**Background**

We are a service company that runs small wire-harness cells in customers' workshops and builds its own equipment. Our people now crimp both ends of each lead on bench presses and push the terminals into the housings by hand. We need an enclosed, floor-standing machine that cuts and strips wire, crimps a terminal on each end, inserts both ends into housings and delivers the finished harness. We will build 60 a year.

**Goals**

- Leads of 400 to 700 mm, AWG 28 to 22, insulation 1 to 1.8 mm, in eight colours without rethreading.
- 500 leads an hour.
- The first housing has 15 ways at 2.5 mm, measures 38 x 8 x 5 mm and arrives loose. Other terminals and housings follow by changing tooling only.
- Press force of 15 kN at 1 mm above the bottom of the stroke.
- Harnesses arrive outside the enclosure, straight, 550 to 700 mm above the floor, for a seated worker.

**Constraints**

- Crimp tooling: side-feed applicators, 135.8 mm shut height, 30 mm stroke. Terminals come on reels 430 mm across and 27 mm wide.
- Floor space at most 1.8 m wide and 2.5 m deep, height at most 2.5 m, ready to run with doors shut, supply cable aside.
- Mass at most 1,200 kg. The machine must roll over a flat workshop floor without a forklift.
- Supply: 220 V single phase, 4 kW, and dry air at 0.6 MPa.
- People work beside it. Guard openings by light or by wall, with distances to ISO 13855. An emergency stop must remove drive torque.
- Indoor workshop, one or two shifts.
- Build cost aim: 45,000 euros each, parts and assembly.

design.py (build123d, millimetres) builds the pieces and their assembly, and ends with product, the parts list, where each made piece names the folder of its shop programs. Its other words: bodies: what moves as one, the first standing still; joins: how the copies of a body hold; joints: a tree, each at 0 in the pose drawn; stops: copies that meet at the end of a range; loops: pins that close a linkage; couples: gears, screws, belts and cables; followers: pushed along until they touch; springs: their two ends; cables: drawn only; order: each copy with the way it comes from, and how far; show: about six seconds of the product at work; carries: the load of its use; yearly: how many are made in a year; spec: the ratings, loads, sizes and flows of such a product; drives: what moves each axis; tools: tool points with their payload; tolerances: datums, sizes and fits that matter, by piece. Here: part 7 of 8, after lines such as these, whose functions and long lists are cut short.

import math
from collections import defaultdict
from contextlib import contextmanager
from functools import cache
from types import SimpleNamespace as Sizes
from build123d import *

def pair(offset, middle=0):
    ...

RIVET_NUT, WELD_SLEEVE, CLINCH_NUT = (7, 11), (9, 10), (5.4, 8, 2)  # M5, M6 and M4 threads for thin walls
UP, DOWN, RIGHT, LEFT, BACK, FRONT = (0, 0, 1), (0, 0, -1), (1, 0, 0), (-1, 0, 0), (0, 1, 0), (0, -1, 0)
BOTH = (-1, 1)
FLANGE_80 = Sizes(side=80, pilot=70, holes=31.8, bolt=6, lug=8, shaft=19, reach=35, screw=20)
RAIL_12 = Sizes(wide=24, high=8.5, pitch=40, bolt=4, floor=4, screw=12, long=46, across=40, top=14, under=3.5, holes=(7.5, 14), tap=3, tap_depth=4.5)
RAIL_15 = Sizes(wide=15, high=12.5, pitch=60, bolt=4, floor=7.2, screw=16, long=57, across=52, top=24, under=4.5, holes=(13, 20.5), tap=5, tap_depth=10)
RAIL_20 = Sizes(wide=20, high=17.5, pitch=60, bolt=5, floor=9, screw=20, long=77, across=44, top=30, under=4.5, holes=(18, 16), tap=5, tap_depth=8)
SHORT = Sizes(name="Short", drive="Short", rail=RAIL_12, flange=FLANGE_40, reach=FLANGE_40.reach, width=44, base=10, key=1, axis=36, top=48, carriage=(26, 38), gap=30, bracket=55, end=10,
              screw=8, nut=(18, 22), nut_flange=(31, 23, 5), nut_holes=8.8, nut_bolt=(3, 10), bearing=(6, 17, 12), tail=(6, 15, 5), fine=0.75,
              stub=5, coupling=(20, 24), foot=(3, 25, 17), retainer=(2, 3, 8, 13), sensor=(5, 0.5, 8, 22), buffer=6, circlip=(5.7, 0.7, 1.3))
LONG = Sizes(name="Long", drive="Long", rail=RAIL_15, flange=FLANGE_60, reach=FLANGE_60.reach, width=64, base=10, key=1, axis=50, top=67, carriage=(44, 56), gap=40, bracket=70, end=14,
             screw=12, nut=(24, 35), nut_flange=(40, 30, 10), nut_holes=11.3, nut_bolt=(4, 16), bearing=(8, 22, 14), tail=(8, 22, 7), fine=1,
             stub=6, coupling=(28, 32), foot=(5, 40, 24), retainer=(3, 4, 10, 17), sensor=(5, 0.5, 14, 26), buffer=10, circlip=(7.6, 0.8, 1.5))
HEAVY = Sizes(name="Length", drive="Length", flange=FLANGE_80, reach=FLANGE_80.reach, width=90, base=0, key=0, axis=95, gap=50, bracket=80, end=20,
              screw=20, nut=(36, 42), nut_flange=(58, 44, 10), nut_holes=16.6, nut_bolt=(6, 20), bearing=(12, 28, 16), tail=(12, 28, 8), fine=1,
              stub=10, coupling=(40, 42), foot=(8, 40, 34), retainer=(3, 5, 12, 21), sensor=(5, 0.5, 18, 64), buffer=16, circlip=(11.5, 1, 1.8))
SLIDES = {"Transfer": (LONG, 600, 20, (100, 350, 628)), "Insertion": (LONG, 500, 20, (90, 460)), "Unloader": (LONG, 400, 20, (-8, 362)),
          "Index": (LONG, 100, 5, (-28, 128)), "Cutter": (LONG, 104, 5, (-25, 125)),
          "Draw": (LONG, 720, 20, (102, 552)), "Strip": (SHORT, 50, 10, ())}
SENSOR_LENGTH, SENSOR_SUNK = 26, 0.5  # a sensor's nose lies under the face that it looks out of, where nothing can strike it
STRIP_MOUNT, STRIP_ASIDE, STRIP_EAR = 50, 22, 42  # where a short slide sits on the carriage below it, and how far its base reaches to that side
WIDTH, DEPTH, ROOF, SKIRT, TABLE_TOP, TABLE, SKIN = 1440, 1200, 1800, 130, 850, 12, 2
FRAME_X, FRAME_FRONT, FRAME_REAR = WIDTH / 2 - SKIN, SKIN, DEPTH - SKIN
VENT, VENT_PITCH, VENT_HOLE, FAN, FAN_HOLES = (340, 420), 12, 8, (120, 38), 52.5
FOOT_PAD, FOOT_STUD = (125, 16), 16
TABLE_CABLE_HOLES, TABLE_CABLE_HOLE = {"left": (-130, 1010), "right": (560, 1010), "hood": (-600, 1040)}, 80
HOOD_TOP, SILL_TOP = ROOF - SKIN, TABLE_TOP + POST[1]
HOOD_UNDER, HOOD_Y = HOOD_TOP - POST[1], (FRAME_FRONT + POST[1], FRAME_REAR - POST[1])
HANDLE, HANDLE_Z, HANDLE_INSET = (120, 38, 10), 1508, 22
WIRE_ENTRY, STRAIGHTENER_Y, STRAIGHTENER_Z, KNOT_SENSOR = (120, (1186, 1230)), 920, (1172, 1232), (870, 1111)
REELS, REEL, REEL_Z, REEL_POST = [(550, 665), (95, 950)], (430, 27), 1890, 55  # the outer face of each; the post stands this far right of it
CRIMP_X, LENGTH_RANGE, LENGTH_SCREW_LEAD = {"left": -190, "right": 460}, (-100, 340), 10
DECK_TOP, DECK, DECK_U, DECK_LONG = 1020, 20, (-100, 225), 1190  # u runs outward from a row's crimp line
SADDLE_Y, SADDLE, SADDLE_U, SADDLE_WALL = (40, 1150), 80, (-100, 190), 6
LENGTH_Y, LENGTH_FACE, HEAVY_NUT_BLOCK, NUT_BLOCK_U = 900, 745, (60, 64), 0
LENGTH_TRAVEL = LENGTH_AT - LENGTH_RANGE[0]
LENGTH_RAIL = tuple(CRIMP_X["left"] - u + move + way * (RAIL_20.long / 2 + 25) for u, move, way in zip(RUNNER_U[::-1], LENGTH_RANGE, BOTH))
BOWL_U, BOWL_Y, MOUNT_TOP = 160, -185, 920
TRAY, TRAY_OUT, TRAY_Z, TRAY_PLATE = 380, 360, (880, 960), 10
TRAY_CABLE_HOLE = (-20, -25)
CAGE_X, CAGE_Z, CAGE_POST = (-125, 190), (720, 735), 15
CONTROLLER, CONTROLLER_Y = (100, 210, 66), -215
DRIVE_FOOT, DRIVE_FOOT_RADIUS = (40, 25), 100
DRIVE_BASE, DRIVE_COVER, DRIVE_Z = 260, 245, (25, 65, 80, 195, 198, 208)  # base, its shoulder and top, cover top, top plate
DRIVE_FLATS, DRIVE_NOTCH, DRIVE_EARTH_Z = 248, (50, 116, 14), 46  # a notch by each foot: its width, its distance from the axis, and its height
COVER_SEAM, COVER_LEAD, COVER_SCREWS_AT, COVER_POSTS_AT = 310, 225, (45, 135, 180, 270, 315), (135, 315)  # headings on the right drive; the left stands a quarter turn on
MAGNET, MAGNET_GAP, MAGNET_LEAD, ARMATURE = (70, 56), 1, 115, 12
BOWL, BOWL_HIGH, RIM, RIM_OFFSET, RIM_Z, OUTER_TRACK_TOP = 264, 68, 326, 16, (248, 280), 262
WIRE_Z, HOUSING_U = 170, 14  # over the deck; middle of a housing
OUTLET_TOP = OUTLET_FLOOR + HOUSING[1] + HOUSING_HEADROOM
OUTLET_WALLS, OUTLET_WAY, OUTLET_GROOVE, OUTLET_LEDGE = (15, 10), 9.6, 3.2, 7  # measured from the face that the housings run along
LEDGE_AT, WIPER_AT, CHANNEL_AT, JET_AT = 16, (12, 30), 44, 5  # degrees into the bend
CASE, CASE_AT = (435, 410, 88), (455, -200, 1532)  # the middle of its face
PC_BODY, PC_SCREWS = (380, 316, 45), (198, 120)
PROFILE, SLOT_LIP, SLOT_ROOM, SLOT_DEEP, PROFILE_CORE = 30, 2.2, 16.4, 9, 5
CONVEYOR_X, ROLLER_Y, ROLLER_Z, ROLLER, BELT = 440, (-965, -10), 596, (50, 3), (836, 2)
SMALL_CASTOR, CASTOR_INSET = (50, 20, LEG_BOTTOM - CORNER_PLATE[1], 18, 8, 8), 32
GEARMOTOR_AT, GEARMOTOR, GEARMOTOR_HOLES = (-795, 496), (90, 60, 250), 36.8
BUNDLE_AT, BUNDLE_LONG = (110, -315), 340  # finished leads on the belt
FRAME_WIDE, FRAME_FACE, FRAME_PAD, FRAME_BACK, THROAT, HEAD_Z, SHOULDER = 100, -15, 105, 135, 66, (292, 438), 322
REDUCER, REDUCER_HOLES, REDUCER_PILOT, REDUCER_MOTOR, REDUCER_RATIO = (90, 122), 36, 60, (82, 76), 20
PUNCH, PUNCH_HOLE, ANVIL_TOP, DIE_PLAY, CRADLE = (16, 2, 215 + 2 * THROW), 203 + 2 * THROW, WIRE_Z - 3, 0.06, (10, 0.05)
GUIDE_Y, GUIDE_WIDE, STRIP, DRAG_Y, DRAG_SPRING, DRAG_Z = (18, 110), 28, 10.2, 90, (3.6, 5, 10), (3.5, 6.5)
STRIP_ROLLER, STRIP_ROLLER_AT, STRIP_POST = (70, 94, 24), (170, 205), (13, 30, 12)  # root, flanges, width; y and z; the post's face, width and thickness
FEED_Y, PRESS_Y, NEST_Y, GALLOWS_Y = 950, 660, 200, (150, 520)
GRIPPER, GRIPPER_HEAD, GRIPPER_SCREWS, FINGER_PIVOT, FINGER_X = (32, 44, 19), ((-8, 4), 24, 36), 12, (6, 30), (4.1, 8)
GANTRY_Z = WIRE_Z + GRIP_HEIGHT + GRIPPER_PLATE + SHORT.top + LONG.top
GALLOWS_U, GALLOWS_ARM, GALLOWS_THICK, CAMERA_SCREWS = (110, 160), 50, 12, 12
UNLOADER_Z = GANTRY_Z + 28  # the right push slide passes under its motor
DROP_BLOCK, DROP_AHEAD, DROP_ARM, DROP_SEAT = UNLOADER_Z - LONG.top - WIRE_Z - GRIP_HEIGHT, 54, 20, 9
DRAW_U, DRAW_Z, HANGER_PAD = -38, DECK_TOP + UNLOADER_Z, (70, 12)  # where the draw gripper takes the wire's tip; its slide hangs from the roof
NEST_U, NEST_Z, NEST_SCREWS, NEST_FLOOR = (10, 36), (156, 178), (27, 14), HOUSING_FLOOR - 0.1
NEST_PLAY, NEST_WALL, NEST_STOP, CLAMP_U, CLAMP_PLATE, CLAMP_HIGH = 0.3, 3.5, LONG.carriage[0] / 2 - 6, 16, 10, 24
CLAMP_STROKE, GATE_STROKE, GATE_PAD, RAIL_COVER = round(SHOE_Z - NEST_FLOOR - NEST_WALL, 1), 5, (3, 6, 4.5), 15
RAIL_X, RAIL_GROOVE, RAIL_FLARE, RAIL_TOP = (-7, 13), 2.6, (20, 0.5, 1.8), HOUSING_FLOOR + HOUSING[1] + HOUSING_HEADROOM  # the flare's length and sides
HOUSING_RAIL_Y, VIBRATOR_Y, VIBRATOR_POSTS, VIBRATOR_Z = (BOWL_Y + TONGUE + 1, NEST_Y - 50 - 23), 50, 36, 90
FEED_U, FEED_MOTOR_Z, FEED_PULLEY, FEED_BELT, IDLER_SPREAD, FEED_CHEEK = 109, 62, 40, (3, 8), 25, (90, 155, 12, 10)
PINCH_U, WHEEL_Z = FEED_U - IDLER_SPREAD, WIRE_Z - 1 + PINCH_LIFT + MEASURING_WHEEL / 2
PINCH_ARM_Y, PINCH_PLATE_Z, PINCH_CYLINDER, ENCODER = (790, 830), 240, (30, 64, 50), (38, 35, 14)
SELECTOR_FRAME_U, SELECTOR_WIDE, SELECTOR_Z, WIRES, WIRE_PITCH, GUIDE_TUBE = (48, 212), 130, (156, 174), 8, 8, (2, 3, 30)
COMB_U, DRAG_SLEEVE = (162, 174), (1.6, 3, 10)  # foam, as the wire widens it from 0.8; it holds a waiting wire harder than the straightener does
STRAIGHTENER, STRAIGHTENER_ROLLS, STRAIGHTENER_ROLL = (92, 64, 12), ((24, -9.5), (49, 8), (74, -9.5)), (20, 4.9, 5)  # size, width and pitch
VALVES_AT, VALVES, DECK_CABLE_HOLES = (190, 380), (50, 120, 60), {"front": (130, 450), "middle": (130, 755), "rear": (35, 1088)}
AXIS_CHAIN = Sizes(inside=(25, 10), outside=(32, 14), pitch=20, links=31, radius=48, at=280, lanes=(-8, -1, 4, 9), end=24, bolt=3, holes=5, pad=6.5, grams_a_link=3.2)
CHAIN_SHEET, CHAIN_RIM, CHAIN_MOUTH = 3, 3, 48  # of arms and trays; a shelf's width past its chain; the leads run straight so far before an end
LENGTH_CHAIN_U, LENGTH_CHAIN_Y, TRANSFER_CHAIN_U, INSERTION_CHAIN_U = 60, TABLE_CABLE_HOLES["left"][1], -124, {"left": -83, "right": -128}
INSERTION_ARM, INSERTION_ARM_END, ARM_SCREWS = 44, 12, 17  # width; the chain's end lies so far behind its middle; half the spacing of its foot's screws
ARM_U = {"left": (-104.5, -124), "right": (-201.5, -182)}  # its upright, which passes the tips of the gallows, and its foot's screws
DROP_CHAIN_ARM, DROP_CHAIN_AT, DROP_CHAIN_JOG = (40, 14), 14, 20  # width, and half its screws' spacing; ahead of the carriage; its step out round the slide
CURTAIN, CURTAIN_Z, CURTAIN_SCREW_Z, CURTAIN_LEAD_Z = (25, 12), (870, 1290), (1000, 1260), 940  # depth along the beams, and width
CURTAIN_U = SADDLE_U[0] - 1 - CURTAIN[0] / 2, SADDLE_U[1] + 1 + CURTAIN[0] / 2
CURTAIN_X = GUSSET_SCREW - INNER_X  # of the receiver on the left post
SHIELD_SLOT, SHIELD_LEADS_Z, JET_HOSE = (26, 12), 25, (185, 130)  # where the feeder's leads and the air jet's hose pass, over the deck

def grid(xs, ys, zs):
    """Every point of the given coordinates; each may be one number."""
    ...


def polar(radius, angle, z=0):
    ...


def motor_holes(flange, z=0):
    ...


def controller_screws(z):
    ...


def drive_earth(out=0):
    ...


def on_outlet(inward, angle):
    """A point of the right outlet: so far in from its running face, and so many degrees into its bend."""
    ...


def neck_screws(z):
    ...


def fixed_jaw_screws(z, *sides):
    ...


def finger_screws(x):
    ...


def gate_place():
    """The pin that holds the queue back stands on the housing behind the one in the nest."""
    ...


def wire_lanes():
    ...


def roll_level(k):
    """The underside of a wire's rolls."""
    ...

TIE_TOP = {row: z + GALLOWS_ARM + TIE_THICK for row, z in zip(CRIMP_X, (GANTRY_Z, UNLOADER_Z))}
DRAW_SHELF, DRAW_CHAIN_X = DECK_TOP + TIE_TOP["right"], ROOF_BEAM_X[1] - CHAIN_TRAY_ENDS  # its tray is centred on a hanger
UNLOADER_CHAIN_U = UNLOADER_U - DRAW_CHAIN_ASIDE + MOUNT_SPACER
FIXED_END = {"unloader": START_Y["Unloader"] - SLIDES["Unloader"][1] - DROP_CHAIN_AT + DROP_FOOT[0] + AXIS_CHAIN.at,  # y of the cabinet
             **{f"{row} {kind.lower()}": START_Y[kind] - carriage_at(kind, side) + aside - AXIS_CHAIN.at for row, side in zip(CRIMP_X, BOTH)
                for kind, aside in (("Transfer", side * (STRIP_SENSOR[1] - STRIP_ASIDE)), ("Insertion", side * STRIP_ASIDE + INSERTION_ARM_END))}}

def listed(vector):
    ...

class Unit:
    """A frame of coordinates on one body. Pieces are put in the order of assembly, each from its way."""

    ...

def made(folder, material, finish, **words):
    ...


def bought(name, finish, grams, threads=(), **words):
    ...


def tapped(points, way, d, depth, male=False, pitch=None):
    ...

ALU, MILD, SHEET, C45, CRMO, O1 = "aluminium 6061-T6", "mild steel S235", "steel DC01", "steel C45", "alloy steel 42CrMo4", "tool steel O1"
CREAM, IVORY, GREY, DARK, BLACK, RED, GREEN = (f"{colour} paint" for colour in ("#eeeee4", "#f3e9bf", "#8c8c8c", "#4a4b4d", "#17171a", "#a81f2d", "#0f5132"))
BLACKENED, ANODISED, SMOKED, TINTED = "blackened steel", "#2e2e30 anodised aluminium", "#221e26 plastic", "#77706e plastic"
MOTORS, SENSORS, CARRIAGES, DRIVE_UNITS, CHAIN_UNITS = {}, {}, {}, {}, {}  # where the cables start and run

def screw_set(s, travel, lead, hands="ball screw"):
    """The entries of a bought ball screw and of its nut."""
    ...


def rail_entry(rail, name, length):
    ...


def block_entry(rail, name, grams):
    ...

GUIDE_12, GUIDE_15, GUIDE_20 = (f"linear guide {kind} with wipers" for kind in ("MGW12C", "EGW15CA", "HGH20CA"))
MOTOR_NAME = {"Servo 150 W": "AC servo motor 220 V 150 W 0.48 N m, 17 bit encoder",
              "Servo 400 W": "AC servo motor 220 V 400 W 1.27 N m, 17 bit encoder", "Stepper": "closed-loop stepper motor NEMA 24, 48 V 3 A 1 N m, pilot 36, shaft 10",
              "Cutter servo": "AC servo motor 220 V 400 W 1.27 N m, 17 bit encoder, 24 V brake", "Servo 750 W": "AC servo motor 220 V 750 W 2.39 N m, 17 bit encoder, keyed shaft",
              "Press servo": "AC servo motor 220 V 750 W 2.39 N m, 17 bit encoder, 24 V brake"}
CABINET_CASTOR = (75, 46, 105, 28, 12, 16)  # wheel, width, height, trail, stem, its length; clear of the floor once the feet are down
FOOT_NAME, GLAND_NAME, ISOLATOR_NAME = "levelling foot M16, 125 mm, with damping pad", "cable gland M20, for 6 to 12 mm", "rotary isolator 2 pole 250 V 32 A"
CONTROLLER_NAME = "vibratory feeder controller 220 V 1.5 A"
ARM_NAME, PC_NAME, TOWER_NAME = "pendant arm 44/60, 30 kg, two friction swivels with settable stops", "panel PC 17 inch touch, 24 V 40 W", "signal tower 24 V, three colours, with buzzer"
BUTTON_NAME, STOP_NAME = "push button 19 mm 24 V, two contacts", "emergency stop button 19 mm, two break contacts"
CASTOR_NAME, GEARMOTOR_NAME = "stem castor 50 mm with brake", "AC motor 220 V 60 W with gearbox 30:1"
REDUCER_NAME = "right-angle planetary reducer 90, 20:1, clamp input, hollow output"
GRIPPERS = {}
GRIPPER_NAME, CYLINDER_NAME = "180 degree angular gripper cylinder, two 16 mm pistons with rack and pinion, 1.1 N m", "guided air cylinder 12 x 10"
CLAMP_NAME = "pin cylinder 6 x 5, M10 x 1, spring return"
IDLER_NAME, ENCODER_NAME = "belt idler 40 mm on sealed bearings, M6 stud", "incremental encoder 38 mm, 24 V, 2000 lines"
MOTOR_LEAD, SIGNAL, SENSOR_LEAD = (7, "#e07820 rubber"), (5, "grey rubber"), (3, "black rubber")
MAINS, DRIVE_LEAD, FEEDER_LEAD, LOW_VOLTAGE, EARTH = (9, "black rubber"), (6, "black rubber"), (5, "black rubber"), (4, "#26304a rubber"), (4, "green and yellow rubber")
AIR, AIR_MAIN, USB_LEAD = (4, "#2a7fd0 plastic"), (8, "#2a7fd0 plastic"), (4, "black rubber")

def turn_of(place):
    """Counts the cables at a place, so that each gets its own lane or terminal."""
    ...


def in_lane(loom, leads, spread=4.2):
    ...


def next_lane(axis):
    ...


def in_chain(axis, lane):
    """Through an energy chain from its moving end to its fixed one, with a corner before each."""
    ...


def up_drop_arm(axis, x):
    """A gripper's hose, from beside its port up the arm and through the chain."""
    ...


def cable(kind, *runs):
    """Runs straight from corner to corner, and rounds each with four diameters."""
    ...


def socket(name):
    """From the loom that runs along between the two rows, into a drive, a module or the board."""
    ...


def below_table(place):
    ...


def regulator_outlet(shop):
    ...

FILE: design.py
def wire_row(row):
    name, under, (island_u, island_y) = row.name, -DECK - 22, VALVES_AT
    trunk = DECK_CABLE_HOLES["front"][0]

    def through(hole):
        return in_lane((name, hole), row.leads(*grid(*DECK_CABLE_HOLES[hole], (45, under))))

    def home():
        """Under the deck to the table; the left row's cables go by its energy chain."""
        x, y = TABLE_CABLE_HOLES[name]
        if name == "right":
            return in_lane("right table", row.leads((x - CRIMP_X[name], y, under - 10)) + below_table(name)[1:], 5)
        return in_chain("lead length", next_lane("lead length"))[:-1] + in_lane("left table", below_table(name), 5)

    def aft():
        way = [(trunk, LENGTH_Y + 60, under)] if name == "right" else [(trunk, LENGTH_Y - 100, under), (70, LENGTH_Y, under)]
        return in_lane((name, "trunk"), row.leads(*way)) + home()

    def island():
        k = turn_of((name, "island"))
        return row.leads(*grid(island_u - 18 + 9 * (k % 5), island_y + 40 - 16 * (k // 5), (VALVES[2] + 50, VALVES[2])))

    def low_chain(from_above=True):
        """From the strip slide, round its side that faces away from the other row's, through the transfer's chain to the underside of the deck."""
        axis, beside = f"{name} transfer", TRANSFER_CHAIN_U - 31
        corners = [(beside, -72 * row.side, 95), *(grid(beside, (72, -70), 10) if name == "left" else [])]
        start = in_lane((name, "strip"), row.aboard(axis, *corners), 3) if from_above else []
        return start + in_chain(axis, next_lane(axis)) + in_lane((name, "low chain"), row.leads((-60, PRESS_Y - 115, under)))

    def high_chain(from_below=True):
        """From the push slide up its arm, through the insertion's chain and down through the window of the tie."""
        axis, top = f"{name} insertion", TIE_TOP[name]
        lane, u, y = next_lane(axis), ARM_U[name][0] - 2.5, (STRIP_ASIDE + 36) * row.side
        mouth = STRIP_ASIDE * row.side + INSERTION_ARM_END - AXIS_CHAIN.end / 2 - CHAIN_MOUTH + lane
        over = [(u, y + lane, top + 150), (INSERTION_CHAIN_U[name] - 15 - lane, mouth - 25, top + 150)] if name == "right" else [(u, mouth + 8, top + 30)]
        rise = grid(u, y + lane, (215, 281) if from_below else 281) + over
        down = row.leads((30, min(FIXED_END[axis], 230), top + 14), (30, 310, top + 14), (45, 330, top - 60), (85, 430, 270), (trunk, 450, 170))
        return row.aboard(axis, *rise) + in_chain(axis, lane) + in_lane((name, "high chain"), down)

    def ports(gripper):
        return [GRIPPERS[gripper].leads((-GRIPPER[0] / 2, y, 11), (-GRIPPER[0] / 2 - 16, y, 11)) for y in pair(8)]

    def side_step(leads, y):
        """The same leads, and one more to the side of the last."""
        body, point = leads[-1]
        return leads + [[body, listed(Vector(point) + Vector(0, y, 0))]]

    drop = row.leads((75, 585, GANTRY_Z + 20), (75, 480, 130))
    cable(MOTOR_LEAD, MOTORS[f"{name} transfer"], row.leads((0, 1125, 86)), through("rear"), home(), socket(f"{name} transfer"))
    cable(MOTOR_LEAD, side_step(MOTORS[f"{name} strip"], -50 * row.side), low_chain(), in_lane((name, "trunk"), row.leads((trunk, PRESS_Y - 115, under))), aft(), socket(f"{name} strip"))
    cable(MOTOR_LEAD, MOTORS[f"{name} press"], row.leads((150, 755, 210)), through("middle"), aft(), socket(f"{name} press"))
    cable(MOTOR_LEAD, MOTORS[f"{name} insertion"], row.leads((80, 750, 254)), through("middle"), aft(), socket(f"{name} insertion"))
    cable(MOTOR_LEAD, side_step(MOTORS[f"{name} push"], 36 * row.side), high_chain(), through("front"), aft(), socket(f"{name} push"))
    cable(MOTOR_LEAD, MOTORS[f"{name} index"], row.leads((trunk, 390, 86)), through("front"), aft(), socket(f"{name} index"))
    cable(SIGNAL, row.leads(*grid(0, GALLOWS_Y[1] + 23, (GANTRY_Z + GALLOWS_ARM, GANTRY_Z + GALLOWS_ARM + 35))), drop, through("front"), aft(), socket("controller"))
    cable((7, "grey rubber"), island()[::-1], through("front"), aft(), socket("controller"))
    cable(AIR_MAIN, island()[::-1], through("front"), aft(), regulator_outlet(Unit())[::-1])
    for port in ports(f"{name} transfer"):
        cable(AIR, side_step(port, -95 * row.side), low_chain(), through("front")[::-1], island())
    cable(SENSOR_LEAD, side_step(SENSORS[f"{name} strip"], -AXIS_CHAIN.end / 2 - CHAIN_MOUTH), low_chain(False), through("front")[::-1], island())
    for port in ports(f"{name} insertion"):
        cable(AIR, side_step(port, 85 * row.side), high_chain(), island())
    cable(SENSOR_LEAD, side_step(SENSORS[f"{name} push"], 50 * row.side), high_chain(False), island())
    cable(SENSOR_LEAD, SENSORS[f"{name} transfer"], row.leads((0, 270, 26), (15, 470, 26), (100, 490, 100)), island())
    cable(SENSOR_LEAD, SENSORS[f"{name} insertion"], row.leads((180, 40, GANTRY_Z - 26), (island_u, 250, 150)), island())
    cable(SENSOR_LEAD, SENSORS[f"{name} index"], row.leads((island_u, 60, 26), (island_u, 290, 60)), island())
    clamp = row.aboard(f"{name} index", *grid(CLAMP_U, 0, (NEST_Z[1] + CLAMP_HIGH, NEST_Z[1] + CLAMP_HIGH + 25)), (50, 0, 227), way=(row.side, 0, 0))
    nest = SENSORS[f"{name} nest"] + row.aboard(f"{name} index", (50, 55, WIRE_Z), way=(row.side, 0, 0))
    for kind, start, z in ((AIR, clamp, 140), (SENSOR_LEAD, nest, 130)):
        cable(kind, start, [row.unit.lead(row.points([(135, NEST_Y + 130, z)])[0], BACK)], row.leads((135, NEST_Y + 200, z)), island())
    gate_u, gate_y = gate_place()
    cable(AIR, row.leads(*grid(HOUSING_U + gate_u, gate_y, [RAIL_TOP + RAIL_COVER - CLAMP_PLATE + CLAMP_HIGH + out for out in (0, 25)]), (island_u, gate_y, 215), (island_u, 290, 150)), island())
    jet_x, jet_y = on_outlet(-OUTLET_WALLS[1] / 2, JET_AT)
    jet, rim = row.at(BOWL_U, BOWL_Y, MOUNT_TOP - DECK_TOP), RIM / 2 + 8
    hose = [(jet_x, jet_y - 12, OUTLET_TOP + 6), (jet_x, jet_y - 20, RIM_Z[1] + 8), (jet_x, -rim, RIM_Z[1] + 8), (jet_x + 12, -rim - 4, RIM_Z[0] - 25), (jet_x + 40, 10 - rim, RIM_Z[0] - 10)]
    hose += [polar(BOWL / 2 + 14, angle, RIM_Z[0] - 12) for angle in (310, 350, 30, 70)]
    cable(AIR, jet.leads(*row.points(hose)), row.leads(*grid(JET_HOSE[0], (-25, 280), JET_HOSE[1])), island())
    top = HEAD_Z[1] + 25
    cable(SENSOR_LEAD, SENSORS[f"{name} press"], row.leads((-52, PRESS_Y, top), (75, 585, top)), drop, island())
    if name == "right":
        lane = lambda: in_lane("right lane", row.leads((island_u, 775, 120), (island_u, 470, 120)))
        cable(MOTOR_LEAD, MOTORS["cutter"], row.leads((75, 956, 403), (65, 1088, 360)), through("rear"), home(), socket("cutter"))
        cable(MOTOR_LEAD, MOTORS["wire feed"], row.leads((60, 1082, 115)), through("rear"), home(), socket("wire feed"))
        cable(MOTOR_LEAD, MOTORS["wire selector"], row.leads((trunk, 755, 86)), through("middle"), aft(), socket("wire selector"))
        cable(MOTOR_LEAD, MOTORS["unloader"], row.leads((-182, 660, UNLOADER_Z - 86), (-182, 600, UNLOADER_Z + 25)), drop, through("front"), aft(), socket("unloader"))
        encoder = row.at(PINCH_U, FEED_Y + 13 + ENCODER[1], WHEEL_Z).on("pinch")
        cable(SIGNAL, encoder.leads((0, 0, 0), (0, 40, 0)), row.leads((55, 1088, 170)), through("rear"), home(), socket("controller"))
        for y in pair(10, FEED_Y + 27):
            cable(AIR, row.leads(*grid(PINCH_U, y, [PINCH_PLATE_Z + 10 + PINCH_CYLINDER[2] + out for out in (0, 35)]), (150, 800, 300)), lane(), island())
        for port in ports("unloader"):
            across = row.leads((UNLOADER_CHAIN_U, 560, UNLOADER_Z + 35), (40, 560, UNLOADER_Z + 35))
            cable(AIR, port, up_drop_arm("unloader", DROP_AHEAD - DROP_CHAIN_AT), in_lane("unloader", across + drop), island())
        cable(SENSOR_LEAD, SENSORS["unloader"], row.leads((island_u, 25, UNLOADER_Z - 20), (island_u + 10, 250, 150)), island())
        behind, high = FEED_Y + 60, DRAW_Z + 150
        over = lambda: in_lane("draw lane", Unit().leads((CRIMP_X[name] - 60, behind, high), (CRIMP_X[name] + 150, behind, high), (CRIMP_X[name] + 160, 800, high - 100))) + lane() + island()
        for port in ports("wire draw"):
            cable(AIR, port, up_drop_arm("wire draw", 5), in_lane("draw", Unit().leads((DRAW_CHAIN_X - 60, behind, high))), over())
        cable(SENSOR_LEAD, SENSORS["wire draw"], Unit().leads((CRIMP_X[name] - 25, FEED_Y + 15, high)), over())
        cable(SENSOR_LEAD, SENSORS["wire selector"], row.leads(*grid(DECK_U[1] + 12, (1075, 800), 60)), lane(), island())
        cable(SENSOR_LEAD, SENSORS["cutter"], row.leads((40, 900, 15), (40, 780, 15)), lane(), island())
        y, z = KNOT_SENSOR[0], KNOT_SENSOR[1] - 14
        cable(SENSOR_LEAD, Unit().leads((WIDTH / 2, y, z), (FRAME_X - 22, y, z), (FRAME_X - 22, 790, z)), lane(), island())
    wire_feeder(row, row.leads((trunk, 400, 45)) + through("front") + aft() + socket("feeder breaker"), island())
    z, behind = CURTAIN_LEAD_Z - DECK_TOP, SADDLE + 12
    curtain = row.leads(*grid(CURTAIN_U[0], (CURTAIN[1], behind), z), (trunk, behind, z), (trunk, 200, under))
    if name == "right":
        cable(SIGNAL, curtain, aft(), socket("curtain relay"))
    else:
        cable(SENSOR_LEAD, curtain, through("front")[::-1], island())
        cable(SENSOR_LEAD, row.leads(*grid(CURTAIN_U[1], (CURTAIN[1], 50), z), (CURTAIN_U[1] + 10, 50, 60), (CURTAIN_U[1], 290, 80)), island())


def wire_curtains(shop):
    """The receiver on the post, and the curtains' relay."""
    start = shop.leads(*grid(CURTAIN_X, (FRAME_FRONT + CURTAIN[1], 100), CURTAIN_LEAD_Z), (CURTAIN_X, 900, SILL_TOP + 10))
    cable(SIGNAL, start, in_lane("hood table", below_table("hood")), socket("curtain relay"))
    for module in ("24 V", "relay", "controller"):
        cable(LOW_VOLTAGE, socket("curtain relay")[::-1], socket(module))


def wire_feeder(row, supply, outputs):
    """The upper controller works the bowl's magnet, and the lower one the rail's vibrator; outputs of the valve island start and stop them."""
    u, (hole_u, hole_y) = BOWL_U + controller_screws(0)[0][0], TRAY_CABLE_HOLE
    back = CONTROLLER_Y + CONTROLLER[1] / 2
    low, high, floor = (z - DECK_TOP for z in (CAGE_Z[1] + CONTROLLER[2] / 2, TRAY_Z[0] - CONTROLLER[2] / 2, TRAY_Z[0]))
    rise = lambda k: row.leads(*grid(BOWL_U + hole_u + 6 * k, hole_y, (floor - 30, floor + 5)), *grid(BOWL_U + hole_u + 6 * k, hole_y + 7, (floor + 25, SHIELD_LEADS_Z)),
                               (BOWL_U + hole_u + 6 * k, 25, SHIELD_LEADS_Z))
    cable(FEEDER_LEAD, row.leads((u, back, high), (u, back + 45, high)), rise(1), row.leads((185, 120, 20), (150, 300, 20)), supply)
    cable(FEEDER_LEAD, row.leads(*grid(u + 25, (back, back + 30), high), *grid(u + 25, (back + 30, back), low)))
    cable(SENSOR_LEAD, row.leads(*grid(u + 12, (back, back + 38), high)), rise(0), row.leads((VALVES_AT[0], 120, 28), (VALVES_AT[0], 280, 50)), outputs)
    cable(SENSOR_LEAD, row.leads(*grid(u + 35, (back, back + 20), high), *grid(u + 35, (back + 20, back), low)))
    cable(FEEDER_LEAD, row.leads((u, back, low), (u, back + 45, low)), rise(-1), row.leads((70, VIBRATOR_Y, VIBRATOR_Z + 30), (HOUSING_U + 15, VIBRATOR_Y, VIBRATOR_Z + 30)))
    drive, inner = DRIVE_UNITS[row.name], BOWL_U - TRAY / 2 + TRAY_PLATE + 5
    under = lambda k: row.leads((inner, BOWL_Y - 100, floor + 50), (inner, BOWL_Y - 70, floor + 15 + 6 * k), (inner + 25, BOWL_Y, floor + 15 + 6 * k), (BOWL_U + hole_u + 5 * k - 3, hole_y - 8, floor + 19),
                                (BOWL_U + hole_u + 5 * k - 3, hole_y - 8, floor - 15 - 6 * k), *grid(u - 25 + 10 * k, (back + 40, back), high + 15))
    cable(FEEDER_LEAD, drive.leads(*(polar(radius, COVER_LEAD, MAGNET_LEAD) for radius in (MAGNET[1] / 2 * math.sqrt(2), DRIVE_COVER / 2 + 35))), under(0))
    cable(EARTH, drive.leads(drive_earth(8.5), drive_earth(25), polar(DRIVE_BASE / 2 + 25, COVER_LEAD + 10, DRIVE_EARTH_Z)), under(1))


def thread_stock(shop, rows):
    """Eight wires from the straightener to the guide tubes, a terminal strip from each reel to its anvil, and finished leads on the belt."""
    selector = Unit(Pos(CRIMP_X["right"], FEED_Y, DECK_TOP + WIRE_Z), "wire selector")
    for k, (y, colour) in enumerate(zip(wire_lanes(), WIRE_COLOURS)):
        weave = [(STRAIGHTENER[0] + 25, 0), *((x, -1.5 * (side > 0)) for x, side in STRAIGHTENER_ROLLS[::-1]), (4, 0)]
        outside = shop.leads(*[(WIDTH / 2 + x, STRAIGHTENER_Y + aside, roll_level(k) + STRAIGHTENER_ROLL[1] / 2) for x, aside in weave])
        cable((1.5, f"{colour} plastic"), outside, selector.leads(*grid((COMB_U[1] + 10, SELECTOR_FRAME_U[0] + 10 - GUIDE_TUBE[2]), y, 0)))
    for row, (x, y) in zip(rows, REELS):
        reel = shop.leads(*grid(x - REEL[1] / 2, y + row.side * (0.375 * REEL[0] + 2), (REEL_Z, HOOD_UNDER - 130)))
        (roller_y, roller_z), radius, z = STRIP_ROLLER_AT, STRIP_ROLLER[0] / 2 + 2.5, ANVIL_TOP + 0.7
        round_roller = [((roller_y + polar(radius, angle)[0], roller_z + polar(radius, angle)[1]), (0, *polar(1, angle - 90)[:2])) for angle in (0, -45, -90)]
        way = [((roller_y + radius, roller_z + 60), DOWN), *round_roller, ((GUIDE_Y[1] + 10, z), FRONT), ((0, z), FRONT)]
        cable((1.2, "brass"), reel, [row.unit.lead((0, PRESS_Y + y, z), heading) for (y, z), heading in way])
    belt = shop.at(Pos(*BUNDLE_AT, ROLLER_Z + ROLLER[0] / 2 + BELT[1] + 1))
    for k in range(-3, 4):
        cable((2, "white plastic"), belt.leads((-BUNDLE_LONG / 2, 5 * k - 15, 0), (0, 3 * k, 0), (BUNDLE_LONG / 2, 20 * k + 15, 0)))


WIRE_COLOURS = ("white", "black", "red", "yellow", "blue", "green", "orange", "brown")


def on_both(axis, value):
    return {f"{row} {axis}": value for row in CRIMP_X}


PIECES = {
    "Set screw M5x8": {"bought": "ISO4026 M5x8"},
    "Nut M6": {"bought": "ISO4032 M6"},
    "Nut M16": {"bought": "ISO4032 M16"},
    "Servo 150 W stator": bought(MOTOR_NAME["Servo 150 W"], BLACK, 480),
    "Servo 150 W rotor": bought(MOTOR_NAME["Servo 150 W"], "steel", 70),
    "Servo 400 W stator": bought(MOTOR_NAME["Servo 400 W"], BLACK, 1050),
    "Servo 400 W rotor": bought(MOTOR_NAME["Servo 400 W"], "steel", 220),
    "Stepper stator": bought(MOTOR_NAME["Stepper"], BLACK, 750),
    "Stepper rotor": bought(MOTOR_NAME["Stepper"], "steel", 200),
    "Cutter servo stator": bought(MOTOR_NAME["Cutter servo"], BLACK, 1450),
    "Cutter servo rotor": bought(MOTOR_NAME["Cutter servo"], "steel", 220),
    "Servo 750 W stator": bought(MOTOR_NAME["Servo 750 W"], DARK, 2000),
    "Servo 750 W rotor": bought(MOTOR_NAME["Servo 750 W"], "steel", 550),
    "Press servo stator": bought(MOTOR_NAME["Press servo"], BLACK, 2700),
    "Press servo rotor": bought(MOTOR_NAME["Press servo"], "steel", 550),
    "Short motor bracket": made("short_motor_bracket", ALU, ANODISED),
    "Short end bracket": made("short_end_bracket", ALU, ANODISED),
    "Short retainer": made("short_retainer", MILD, BLACKENED),
    "Short carriage": made("short_carriage", ALU, ANODISED),
    "Short rail block": block_entry(RAIL_12, GUIDE_12, 70),
    "Short fixed bearing outer ring": bought("angular-contact bearing pair 706 DB 6 x 17 x 12, sealed, with shims", "steel", 8),
    "Short fixed bearing inner ring": bought("angular-contact bearing pair 706 DB 6 x 17 x 12, sealed, with shims", "steel", 4),
    "Short tail bearing outer ring": {"bought": "BEARING 696"},
    "Short tail bearing inner ring": {"bought": "BEARING 696"},
    "Short circlip": bought("circlip DIN 471 6 x 0.7", BLACKENED, 0.1),
    "Short lock nut": {"bought": "ISO4035 M6x0.75"},
    "Short coupling": bought("clamp coupling 20 x 24, bores 5 and 8", "aluminium", 24),
    "Short buffer": bought("self-adhesive polyurethane buffer, short slide", "black rubber", 1, material="rubber"),
    "Long motor bracket": made("long_motor_bracket", ALU, ANODISED),
    "Long end bracket": made("long_end_bracket", ALU, ANODISED),
    "Long retainer": made("long_retainer", MILD, BLACKENED),
    "Long carriage": made("long_carriage", ALU, ANODISED),
    "Long rail block": block_entry(RAIL_15, GUIDE_15, 210),
    "Long fixed bearing outer ring": bought("angular-contact bearing pair 708 DB 8 x 22 x 14, sealed, with shims", "steel", 16),
    "Long fixed bearing inner ring": bought("angular-contact bearing pair 708 DB 8 x 22 x 14, sealed, with shims", "steel", 8),
    "Long tail bearing outer ring": {"bought": "BEARING 608"},
    "Long tail bearing inner ring": {"bought": "BEARING 608"},
    "Long circlip": bought("circlip DIN 471 8 x 0.8", BLACKENED, 0.2),
    "Long lock nut": {"bought": "ISO4035 M8x1"},
    "Long coupling": bought("clamp coupling 28 x 32, bores 6 and 14", "aluminium", 48),
    "Long buffer": bought("self-adhesive polyurethane buffer, long slide", "black rubber", 1, material="rubber"),
    "Length motor bracket": made("length_motor_bracket", ALU, ANODISED),
    "Length end bracket": made("length_end_bracket", ALU, ANODISED),
    "Length retainer": made("length_retainer", MILD, BLACKENED),
    "Length fixed bearing outer ring": bought("angular-contact bearing pair 7001 DB 12 x 28 x 16, sealed, with shims", "steel", 29),
    "Length fixed bearing inner ring": bought("angular-contact bearing pair 7001 DB 12 x 28 x 16, sealed, with shims", "steel", 14),
    "Length circlip": bought("circlip DIN 471 12 x 1", BLACKENED, 0.5),
    "Length lock nut": {"bought": "ISO4035 M12x1"},
    "Length coupling": bought("clamp coupling 40 x 42, bores 10 and 19 with keyway", "aluminium", 88),
    "Length buffer": bought("self-adhesive polyurethane buffer, length slide", "black rubber", 1, material="rubber"),
    "Coupling cover": made("coupling_cover", SHEET, DARK),
    "Home sensor M5": bought("photoelectric sensor M5, range set by teaching up to 25 mm, 24 V PNP", "steel", 5, tapped([(0, 0, 0)], UP, 5, SENSOR_LENGTH, True, 0.5)),
    "Crank sensor": bought("inductive sensor M5, 1.5 mm, 24 V PNP", "steel", 5, tapped([(0, 0, 0)], UP, 5, SENSOR_LENGTH, True, 0.5)),
    "Sensor nut M5": {"bought": "ISO4035 M5x0.5"},
    "Transfer base": made("transfer_base", ALU, "aluminium"),
    "Transfer rail": rail_entry(RAIL_15, GUIDE_15, SLIDES["Transfer"][1] + 2 * LONG.gap),
    "Transfer ball screw": screw_set(*SLIDES["Transfer"][:3])[0],
    "Transfer ball nut": screw_set(*SLIDES["Transfer"][:3])[1],
    "Insertion base": made("insertion_base", ALU, "aluminium"),
    "Insertion rail": rail_entry(RAIL_15, GUIDE_15, SLIDES["Insertion"][1] + 2 * LONG.gap),
    "Insertion ball screw": screw_set(*SLIDES["Insertion"][:3])[0],
    "Unloader base": made("unloader_base", ALU, "aluminium"),
    "Unloader rail": rail_entry(RAIL_15, GUIDE_15, SLIDES["Unloader"][1] + 2 * LONG.gap),
    "Unloader ball screw": screw_set(*SLIDES["Unloader"][:3])[0],
    "Draw base": made("draw_base", ALU, "aluminium"),
    "Draw rail": rail_entry(RAIL_15, GUIDE_15, SLIDES["Draw"][1] + 2 * LONG.gap),
    "Draw ball screw": screw_set(*SLIDES["Draw"][:3])[0],
    "Index base": made("index_base", ALU, "aluminium"),
    "Index rail": rail_entry(RAIL_15, GUIDE_15, SLIDES["Index"][1] + 2 * LONG.gap),
    "Index ball screw": screw_set(*SLIDES["Index"][:3])[0],
    "Index ball nut": screw_set(*SLIDES["Index"][:3])[1],
    "Index motor bracket": made("index_motor_bracket", ALU, ANODISED),
    "Index coupling": bought("clamp coupling 28 x 32, bores 6 and 10", "aluminium", 50),
    "Strip base": made("strip_base", ALU, "aluminium"),
    "Strip rail": rail_entry(RAIL_12, GUIDE_12, SLIDES["Strip"][1] + 2 * SHORT.gap),
    "Strip ball screw": screw_set(*SLIDES["Strip"][:3])[0],
    "Strip ball nut": screw_set(*SLIDES["Strip"][:3])[1],
    "Cutter base": made("cutter_base", ALU, "aluminium"),
    "Cutter ball screw": screw_set(*SLIDES["Cutter"][:3], "right and left hand ball screw")[0],
    "Cutter ball nut": screw_set(*SLIDES["Cutter"][:3], "right and left hand ball screw")[1],
    "Base leg": made("base_leg", MILD, BLACK),
    "Low long rail": made("low_long_rail", MILD, BLACK),
    "High long rail": made("high_long_rail", MILD, BLACK),
    "Low side rail": made("low_side_rail", MILD, BLACK),
    "High side rail": made("high_side_rail", MILD, BLACK),
    "Upright": made("upright", MILD, BLACK),
    "Base floor": made("base_floor", SHEET, BLACK),
    "Service plate": made("service_plate", SHEET, DARK),
    "Table": made("table", MILD, BLACK),
    "Foot plate": made("foot_plate", MILD, BLACK),
    "Chute": made("chute", SHEET, BLACK),
    "Chute cheek": made("chute_cheek", SHEET, BLACK),
    "Chute apron": made("chute_apron", SHEET, BLACK),
    "Chute guide": made("chute_guide", SHEET, BLACK),
    "Carrier tray": made("carrier_tray", SHEET, BLACK),
    "Slug tray": made("slug_tray", SHEET, BLACK),
    "Cable collar": bought("snap-in cable collar for an 80 mm hole", "black rubber", 45, material="rubber"),
    "Foot pad": bought(FOOT_NAME, "#e0622a plastic", 230),
    "Foot disc": bought(FOOT_NAME, BLACK, 900),
    "Foot stud": bought(FOOT_NAME, "zinc steel", 260, tapped([(0, 0, SKIRT + 25)], DOWN, FOOT_STUD, 95, True)),
    "Cabinet castor fork": bought("stem castor 75 mm, 500 kg", BLACKENED, 850, tapped([(0, 0, 0)], UP, *CABINET_CASTOR[4:], True)),
    "Cabinet castor wheel": bought("stem castor 75 mm, 500 kg", "black plastic", 240),
    "Front panel": made("front_panel", SHEET, CREAM),
    "Rear panel": made("rear_panel", SHEET, CREAM),
    "Right panel": made("right_panel", SHEET, CREAM),
    "Left panel": made("left_panel", SHEET, CREAM),
    "Front trim": made("front_trim", SHEET, RED),
    "Side trim": made("side_trim", SHEET, RED),
    "Surround": made("surround", SHEET, GREY),
    "Fan": bought("fan 120 x 38, 24 V 6 W", "black plastic", 250, tapped(grid(pair(FAN_HOLES), pair(FAN_HOLES), 0), DOWN, 4, 12)),
    "Isolator head": bought(ISOLATOR_NAME, "grey plastic", 40),
    "Isolator nut": bought(ISOLATOR_NAME, "black plastic", 120),
    "Mains gland head": bought(GLAND_NAME, "black plastic", 12, tapped([(0, 0, 0)], DOWN, 20, 12, True, 1.5)),
    "Mains gland nut": bought("lock nut M20 x 1.5", "black plastic", 3, tapped([(0, 0, -SKIN)], DOWN, 20, 6, pitch=1.5)),
    "Grommet": bought("snap-in blind grommet for a 42 mm hole", "black rubber", 8, material="rubber"),
    "Small grommet": bought("snap-in cable grommet for a 12 mm hole", "black rubber", 1, material="rubber"),
    "Air grommet": bought("snap-in cable grommet for a 26 mm hole", "black rubber", 3, material="rubber"),
    "Air regulator": bought("air filter and regulator G1/4 with pressure switch and 24 V dump valve", "#cfe0ee plastic", 450),
    "Hood post": made("hood_post", MILD, CREAM),
    "Roof side rail": made("roof_side_rail", MILD, CREAM),
    "Roof cross rail": made("roof_cross_rail", MILD, CREAM),
    "Pane rail": made("pane_rail", MILD, CREAM),
    "Mullion": made("mullion", MILD, CREAM),
    "Left sill": made("left_sill", MILD, CREAM),
    "Right sill": made("right_sill", MILD, CREAM),
    "Sill stub": made("sill_stub", MILD, CREAM),
    "Mid post": made("mid_post", MILD, CREAM),
    "Transom": made("transom", MILD, CREAM),
    "Roof beam": made("roof_beam", MILD, CREAM),
    "Roof": made("roof", SHEET, CREAM),
    "Rivet nut": bought("blind rivet nut M5, knurled, flush head", "zinc steel", 2, tapped([(0, 0, 0)], DOWN, 5, RIVET_NUT[1]), material="steel"),
    "Weld sleeve": bought("weld-in threaded sleeve M6, 9 x 10", "steel", 3, tapped([(0, 0, 0)], DOWN, 6, WELD_SLEEVE[1]), material=MILD),
    "Clinch nut": bought("self-clinching nut M4 for 2 mm sheet", "zinc steel", 1, tapped([(0, 0, 0)], DOWN, 4, SKIN + CLINCH_NUT[2]), material="steel"),
    "Roof doubler": made("roof_doubler", MILD, CREAM),
    "Entry panel": made("entry_panel", SHEET, CREAM),
    "Front pane": made("front_pane", "acrylic", SMOKED),
    "Rear wall": made("rear_wall", SHEET, CREAM),
    "Rear pane": made("rear_pane", "acrylic", TINTED),
    "Front door": made("front_door", SHEET, CREAM),
    "Mirrored door": made("mirrored_door", SHEET, CREAM),
    "Short door": made("short_door", SHEET, CREAM),
    "Door pane": made("door_pane", "acrylic", TINTED),
    "Pull pane": made("pull_pane", "acrylic", TINTED),
    "Short pane": made("short_pane", "acrylic", TINTED),
    "Door pull": bought("snap-in recessed pull 205 x 90", "black plastic", 60, material="ABS"),
    "Side pull": bought("snap-in recessed pull 135 x 95", "black plastic", 45, material="ABS"),
    "Handle": bought("bow handle 120 mm, M5", "chrome", 95, tapped(grid(0, pair(HANDLE[0] / 2), 0), UP, 5, 12)),
    "Door switch": bought("coded safety door switch 24 V with 30 N holding magnet", "black plastic", 35),
    "Door actuator": bought("coded actuator with armature plate for the door switch", "black plastic", 22, tapped(grid(pair(14), 0, 0), FRONT, 3, 8)),
    "Door washer": bought("nylon thrust washer 8.4 x 16 x 2", "white plastic", 0.4, material="PA6"),
    "Door pivot": bought("shoulder screw 8 x 6, M6", "steel", 9, tapped([(0, 0, 0)], DOWN, 6, 9, True)),
    "Length rail": rail_entry(RAIL_20, GUIDE_20, LENGTH_RAIL[1] - LENGTH_RAIL[0]),
    "Length rail block": block_entry(RAIL_20, GUIDE_20, 300),

    "Length ball screw": screw_set(HEAVY, LENGTH_TRAVEL, LENGTH_SCREW_LEAD)[0],
    "Length ball nut": screw_set(HEAVY, LENGTH_TRAVEL, LENGTH_SCREW_LEAD)[1],
    "Length nut block": made("length_nut_block", ALU, ANODISED),
    "Nut shim": made("nut_shim", MILD, "steel"),
    "Length stop": made("length_stop", ALU, ANODISED),
    "Rail bed": made("rail_bed", MILD, "zinc steel"),
    "Moving saddle": made("moving_saddle", MILD, GREY),
    "Fixed saddle": made("fixed_saddle", MILD, GREY),
    "Tray cheek": made("tray_cheek", MILD, GREY),
    "Tray back": made("tray_back", MILD, GREY),
    "Tray floor": made("tray_floor", MILD, GREY),
    "Cage post": made("cage_post", MILD, GREY),
    "Cage back": made("cage_back", SHEET, GREY),
    "Cage shelf": made("cage_shelf", MILD, GREY),
    "Feeder controller case": bought(CONTROLLER_NAME, BLACK, 850, tapped(grid(0, pair(70), -CONTROLLER[2] / 2), UP, 5, 10)),
    "Feeder controller face": bought(CONTROLLER_NAME, "white plastic", 50),
    "Mount plate": made("mount_plate", ALU, "aluminium"),
    "Mount spacer": made("mount_spacer", ALU, "aluminium"),
    "Drive foot": bought("rubber buffer 40 x 25, M8 stud and nut", "black rubber", 55, tapped([(0, 0, 0)], UP, 8, 10) + tapped([(0, 0, DRIVE_FOOT[1])], UP, 8, 12, True)),
    "Drive base": made("drive_base", MILD, DARK),
    "Cover post": made("cover_post", MILD, DARK),
    "Drive cover": made("drive_cover", SHEET, IVORY),
    "Spring lug": made("spring_lug", MILD, DARK),
    "Leaf spring": made("leaf_spring", "spring steel", BLACKENED),
    "Feeder magnet": bought("feeder electromagnet 220 V 0.8 A", BLACK, 2300),
    "Armature": made("armature", MILD, "zinc steel"),
    "Top plate": made("top_plate", MILD, "zinc steel"),
    "Bowl floor": made("bowl_floor", SHEET, GREEN),
    "Bowl wall": made("bowl_wall", SHEET, CREAM, inside=GREEN),
    "Bowl track": made("bowl_track", SHEET, GREEN),
    "Right ramp": made("right_ramp", SHEET, GREEN),
    "Left ramp": made("left_ramp", SHEET, GREEN),
    "Right outlet": made("right_outlet", MILD, GREEN),
    "Left outlet": made("left_outlet", MILD, GREEN),
    "Wiper": made("wiper", "stainless steel 304", "stainless steel"),
    "Air jet": bought("air nozzle with throttle, M5, for 4 mm tube", "chrome", 9, tapped([(0, 0, 0)], DOWN, 5, 5, True)),
    "Outer track": made("outer_track", SHEET, GREEN),
    "Bowl rim": made("bowl_rim", SHEET, CREAM, inside=GREEN),
    "Bowl washer": made("bowl_washer", MILD, "zinc steel"),
    "Screen case": made("screen_case", SHEET, CREAM),
    "Screen front": made("screen_front", SHEET, BLACK),
    "Panel PC case": bought(PC_NAME, "#d6d9dc paint", 4200, tapped(grid(*map(pair, PC_SCREWS), 0), UP, 4, 5)),
    "Panel PC glass": bought(PC_NAME, "black plastic", 80),
    "Panel PC display": bought(PC_NAME, "#686c70 plastic", 220),
    "Push button head": bought(BUTTON_NAME, "stainless steel", 22, tapped([(0, 0, 0)], DOWN, 19, 32, True, 1)),
    "Push button nut": bought("panel nut M19 x 1", "steel", 4, tapped([(0, 0, -SKIN)], DOWN, 19, 4, pitch=1)),
    "Stop button head": bought(STOP_NAME, "#c8202c plastic", 35, tapped([(0, 0, 0)], DOWN, 19, 40, True, 1)),
    "USB socket": bought("snap-in USB A panel socket", "black plastic", 6, material="ABS"),
    "Neck plate": made("neck_plate", MILD, "zinc steel"),
    "Shelf strap": made("shelf_strap", MILD, CREAM),
    "Shelf": made("shelf", SHEET, RED),
    "Keyboard": bought("USB keyboard, compact", "#3a3a3c plastic", 420),
    "Mouse": bought("wireless mouse", "#34343c plastic", 80),
    "Arm base": bought(ARM_NAME, CREAM, 900),
    "Arm boom": bought(ARM_NAME, CREAM, 2400),
    "Arm neck": bought(ARM_NAME, CREAM, 800, tapped(neck_screws(CASE_AT[2] + CASE[1] / 2), UP, 5, 14)),
    "Tower pole": bought(TOWER_NAME, "#d8505e paint", 110, tapped([(0, 0, 0)], DOWN, 20, 14, True, 1.5)),
    "Tower body": bought(TOWER_NAME, "white plastic", 250),
    "Terminal reel": bought("reel of 10,000 strip terminals", "#c89464 paint", 2500, material="card", prop=True),
    "Reel post": made("reel_post", ALU, "aluminium"),
    "Reel spindle": made("reel_spindle", "stainless steel 303", "stainless steel"),
    "Reel collar": made("reel_collar", ALU, ANODISED),
    "Reel brake": bought("felt brake washer 17 x 80 x 2.5", "grey plastic", 3, material="felt"),
    "Thumb screw": bought("knurled thumb screw M5 x 12", "zinc steel", 8, tapped([(0, 0, 0)], DOWN, 5, 12, True)),
    "Conveyor leg": made("conveyor_leg", "aluminium 6063-T6", "aluminium"),
    "Conveyor cross rail": made("conveyor_cross_rail", "aluminium 6063-T6", "aluminium"),
    "Conveyor low rail": made("conveyor_low_rail", "aluminium 6063-T6", "aluminium"),
    "Conveyor side rail": made("conveyor_side_rail", "aluminium 6063-T6", "aluminium"),
    "Slot nut": bought("slot nut M5 for 8 mm slot", "zinc steel", 5, tapped([(0, 0, -SLOT_LIP)], DOWN, 5, 5)),
    "Gusset": bought("corner bracket for 30 mm profile", DARK, 18),
    "Corner plate": made("corner_plate", MILD, "zinc steel"),
    "Conveyor castor fork": bought(CASTOR_NAME, "white plastic", 90, tapped([(0, 0, 0)], UP, *SMALL_CASTOR[4:], True)),
    "Conveyor castor wheel": bought(CASTOR_NAME, "#55565a plastic", 45),
    "Conveyor castor brake": bought(CASTOR_NAME, "#a81f2d plastic", 6),
    "End block": made("end_block", ALU, "aluminium"),
    "Tension block": made("tension_block", ALU, "aluminium"),
    "Bearing 6001 outer ring": {"bought": "BEARING 6001"},
    "Bearing 6001 inner ring": {"bought": "BEARING 6001"},
    "Roller tube": made("roller_tube", MILD, "zinc steel"),
    "Roller plug": made("roller_plug", MILD, "zinc steel"),
    "Drive plug": made("drive_plug", MILD, "zinc steel"),
    "Belt bed": made("belt_bed", "galvanised steel DX51D", "zinc steel"),
    "Conveyor belt": bought("endless PVC conveyor belt 836 x 2", "#14603a rubber", 3900, material="rubber"),
    "Motor plate": made("motor_plate", ALU, "aluminium"),
    "Gearmotor case": bought(GEARMOTOR_NAME, "#2c3034 paint", 3900, tapped(grid(pair(GEARMOTOR_HOLES), pair(GEARMOTOR_HOLES), 0), DOWN, 6, 14)),
    "Gearmotor shaft": bought(GEARMOTOR_NAME, "steel", 55),
    "Conveyor pulley": bought("timing pulley HTD 5M 25 teeth, clamp hub, bore 12", "aluminium", 40),
    "Drive belt": bought("timing belt HTD 5M 520, 10 wide", "black rubber", 18, material="rubber"),
    "Belt guard": made("belt_guard", ALU, "aluminium"),
    "Speed controller": bought("motor speed controller 220 V 60 W", "#6c665e plastic", 250, tapped(grid(0, pair(30, -10), 0), UP, 4, 10)),
    "Press frame": made("press_frame", "ductile iron", "#2c2d30 paint"),
    "Crank": made("crank", CRMO, "steel"),
    "Crank pin": bought("hardened dowel pin DIN 6325 20 x 50", "steel", 123),
    "Wrist pin": bought("hardened dowel pin DIN 6325 20 x 28", "steel", 69),
    "Crank key": bought("parallel key DIN 6885 A 6 x 6 x 32", "steel", 9),
    "Front needle bearing": bought("needle roller bearing NK 65/25", "steel", 220),
    "Main needle bearing": bought("needle roller bearing NK 35/20", "steel", 70),
    "Link bush": bought("graphite-plugged bronze bush 20 x 28 x 16", "brass", 37),
    "Link": made("link", CRMO, BLACKENED),
    "Ram": made("ram", CRMO, BLACKENED),
    "Press cover": made("press_cover", C45, BLACKENED),
    "Grease nipple": bought("grease nipple M6", "zinc steel", 3, tapped([(0, 0, 0)], DOWN, 6, 5, True)),
    "Reducer case": bought(REDUCER_NAME, BLACK, 4200, tapped([(REDUCER_MOTOR[0] + u, y, -REDUCER_MOTOR[1]) for u, y, _ in motor_holes(FLANGE_80)], UP, FLANGE_80.bolt, 16)),
    "Reducer output": bought(REDUCER_NAME, "steel", 600),
    "Reducer input": bought(REDUCER_NAME, "steel", 200),
    "Dowel 8x24": {"bought": "ISO2338 8x24"},
    "Applicator body": made("applicator_body", C45, BLACKENED),
    "Gib": made("gib", C45, BLACKENED),
    "Tool slide": made("tool_slide", CRMO, BLACKENED),
    "Conductor crimper": made("conductor_crimper", O1, "steel"),
    "Insulation crimper": made("insulation_crimper", O1, "steel"),
    "Cut-off blade": made("cut_off_blade", O1, "steel"),
    "Anvil": made("anvil", O1, "steel"),
    "Conductor dial": made("conductor_dial", O1, "steel"),
    "Insulation dial": made("insulation_dial", O1, "steel"),
    "Floating shear": made("floating_shear", O1, "steel"),
    "Shear holder": made("shear_holder", C45, BLACKENED),
    "Shear spring": made("shear_spring", "spring steel", "steel"),
    "Stripper": made("stripper", C45, BLACKENED),
    "Dowel 3x10": {"bought": "ISO2338 3x10"},
    "Dowel 3x16": {"bought": "ISO2338 3x16"},
    "Strip guide": made("strip_guide", C45, BLACKENED),
    "Drag plate": made("drag_plate", C45, BLACKENED),
    "Drag spring": made("drag_spring", "spring steel", "steel"),
    "Feed cam": made("feed_cam", C45, BLACKENED),
    "Feed lever": made("feed_lever", C45, BLACKENED),
    "Feed finger": made("feed_finger", C45, BLACKENED),
    "Cam pin": bought("needle cam follower 8 x 5, hardened and sealed, M4 stud", "steel", 3, tapped([(0, 0, 0)], DOWN, 4, 8, True)),
    "Lever pivot": bought("shoulder screw 6 x 4.2, M4", "steel", 4, tapped([(0, 0, 0)], DOWN, 4, 8, True)),
    "Finger pivot": bought("shoulder screw 4 x 3.2, M3", "steel", 1.5, tapped([(0, 0, 0)], DOWN, 3, 4, True)),
    "Strip post": made("strip_post", ALU, ANODISED),
    "Strip roller": made("strip_roller", "acetal (POM)", "black plastic"),
    "Roller pivot": bought("shoulder screw 8 x 25.5, M6", "steel", 16, tapped([(0, 0, 0)], DOWN, 6, 10, True)),
    "Scrap tube": made("scrap_tube", "stainless steel 304", "stainless steel"),
    "Scrap flange": made("scrap_flange", "stainless steel 304", "stainless steel"),
    "Left deck": made("left_deck", MILD, "#5a5852 paint"),
    "Right deck": made("right_deck", MILD, "#5a5852 paint"),
    "Gripper case": bought(GRIPPER_NAME, "aluminium", 130, tapped(fixed_jaw_screws(GRIPPER[2], *BOTH), DOWN, 3, 7)),
    "Gripper finger": bought(GRIPPER_NAME, "steel", 8, tapped(finger_screws(FINGER_X[1]), LEFT, 3, FINGER_X[1] - FINGER_X[0])),
    "Tongue jaw": made("tongue_jaw", O1, "steel"),
    "V jaw": made("v_jaw", O1, "steel"),
    "Insertion jaw": made("insertion_jaw", O1, "steel"),
    "Fixed jaw": made("fixed_jaw", O1, "steel"),
    "Transfer gripper plate": made("transfer_gripper_plate", ALU, ANODISED),
    "Insertion gripper plate": made("insertion_gripper_plate", ALU, ANODISED),
    "Drop block": made("drop_block", ALU, ANODISED),
    "Draw hanger": made("draw_hanger", MILD, CREAM),
    "Hanger pad": made("hanger_pad", MILD, CREAM),
    "Gantry brace": made("gantry_brace", ALU, ANODISED),
    "Gantry tie": made("gantry_tie", ALU, ANODISED),
    "Gallows": made("gallows", ALU, ANODISED),
    "Long gallows": made("long_gallows", ALU, ANODISED),
    "Camera": bought("inspection camera with lens and ring light, 24 V 6 W", BLACK, 190, tapped(grid(0, 0, pair(CAMERA_SCREWS)), BACK, 4, 8)),
    "Valve island": bought("valve island with bus node, inputs and outputs, eight 5/2 valves 24 V and one regulator plate", "#c9ccd0 plastic", 600),
    "Nest post": made("nest_post", ALU, ANODISED),
    "Selector post": made("selector_post", ALU, ANODISED),
    "Right nest": made("right_nest", "stainless steel 303", "stainless steel"),
    "Left nest": made("left_nest", "stainless steel 303", "stainless steel"),
    "Clamp plate": made("clamp_plate", ALU, ANODISED),
    "Clamp cylinder case": bought(CLAMP_NAME + ", M3 rod", "brass", 11, tapped([(0, 0, CLAMP_PLATE)], DOWN, 10, CLAMP_PLATE - 0.5, True, 1)),
    "Clamp cylinder rod": bought(CLAMP_NAME + ", M3 rod", "stainless steel", 1, tapped([(0, 0, -0.4)], DOWN, 3, 3.8, True)),
    "Gate pad": bought("urethane rod end pad 6 x 4.5 with M3 insert", "black rubber", 0.4, tapped([(0, 0, 0)], UP, 3, GATE_PAD[2])),
    "Clamp shoe": made("clamp_shoe", "stainless steel 303", "stainless steel"),
    "Housing rail": made("housing_rail", "stainless steel 303", "stainless steel"),
    "Left housing rail": made("left_housing_rail", "stainless steel 303", "stainless steel"),
    "Rail cover": made("rail_cover", ALU, "aluminium"),
    "Rail vibrator": bought("inline vibratory drive 220 V 0.1 A", BLACK, 700, tapped(grid(0, pair(18), NEST_Z[0] - VIBRATOR_Z), DOWN, 3, 8)),
    "Vibrator post": made("vibrator_post", "stainless steel 303", "stainless steel", threads=tapped([(0, 0, -3)], DOWN, 8, 11, True)),
    "Cutter post": made("cutter_post", ALU, ANODISED),
    "Blade holder": made("blade_holder", C45, BLACKENED),
    "Cut blade": made("cut_blade", O1, "steel"),
    "Strip blade": made("strip_blade", O1, "steel"),
    "Blade spacer": made("blade_spacer", C45, BLACKENED),
    "Dowel 3x30": {"bought": "ISO2338 3x30"},
    "Feed cheek": made("feed_cheek", ALU, ANODISED),
    "Feed pulley": bought("timing pulley T5 25 teeth, clamp hub, bore 19 with keyway", "aluminium", 32),
    "Feed idler stud": bought(IDLER_NAME, "steel", 22, tapped([(0, 0, -FEED_CHEEK[2])], DOWN, 6, 17, True)),
    "Feed idler wheel": bought(IDLER_NAME, "aluminium", 45),
    "Feed belt": bought("polyurethane timing belt T5 350, 8 wide, with grip coat", "#b5452f rubber", 12, material="rubber"),
    "Pinch arm": made("pinch_arm", ALU, ANODISED),
    "Pinch cylinder case": bought(CYLINDER_NAME, "aluminium", 190),
    "Pinch cylinder plate": bought(CYLINDER_NAME, "steel", 70, tapped(grid(pair(8), 3, 0), UP, 4, 8)),
    "Encoder bracket": made("encoder_bracket", MILD, "zinc steel"),
    "Length encoder case": bought(ENCODER_NAME, BLACK, 90, tapped([polar(ENCODER[2], angle) for angle in (90, 210, 330)], DOWN, 3, 7)),
    "Length encoder shaft": bought(ENCODER_NAME, "steel", 12),
    "Measuring wheel": made("measuring_wheel", ALU, "aluminium"),
    "Selector frame": made("selector_frame", ALU, ANODISED),
    "Guide tube": made("guide_tube", "stainless steel 304", "stainless steel"),
    "Drag sleeve": bought("microcellular polyurethane foam sleeve 0.8 x 3 x 10", "black rubber", 0.03, material="foam"),
    "Straightener plate": made("straightener_plate", ALU, "aluminium"),
    "Straightener roll": made("straightener_roll", "acetal (POM)", "white plastic"),
    "Roll spacer": bought("nylon spacer 6.2 x 12 x 3.9", "white plastic", 0.4, material="PA6"),
    "Roll pin": {"bought": "ISO2338 6x70"},
    "Knot sensor": bought("knot sensor with feeler, 24 V", DARK, 210, tapped(grid(pair(12), 0, 0), UP, 4, 10)),
    "Electrical plate": made("electrical_plate", MILD, "zinc steel"),
    "Drive 400 W": bought("EtherCAT servo drive 220 V 400 W, 2.8 A, 10 A peak, with safe torque off and a separate control supply", "#3a3d42 plastic", 780),
    "Drive 750 W": bought("EtherCAT servo drive 220 V 750 W, 5.5 A, 17 A peak, with safe torque off and a separate control supply", "#3a3d42 plastic", 1040),
    "Stepper drive": bought("closed-loop stepper drive 48 V 5 A", "#2a2c30 plastic", 280),
    "Mains filter": bought("mains filter 250 V 36 A", "zinc steel", 480),
    "DIN rail": bought("top-hat rail EN 60715 35 x 7.5", "zinc steel", 250),
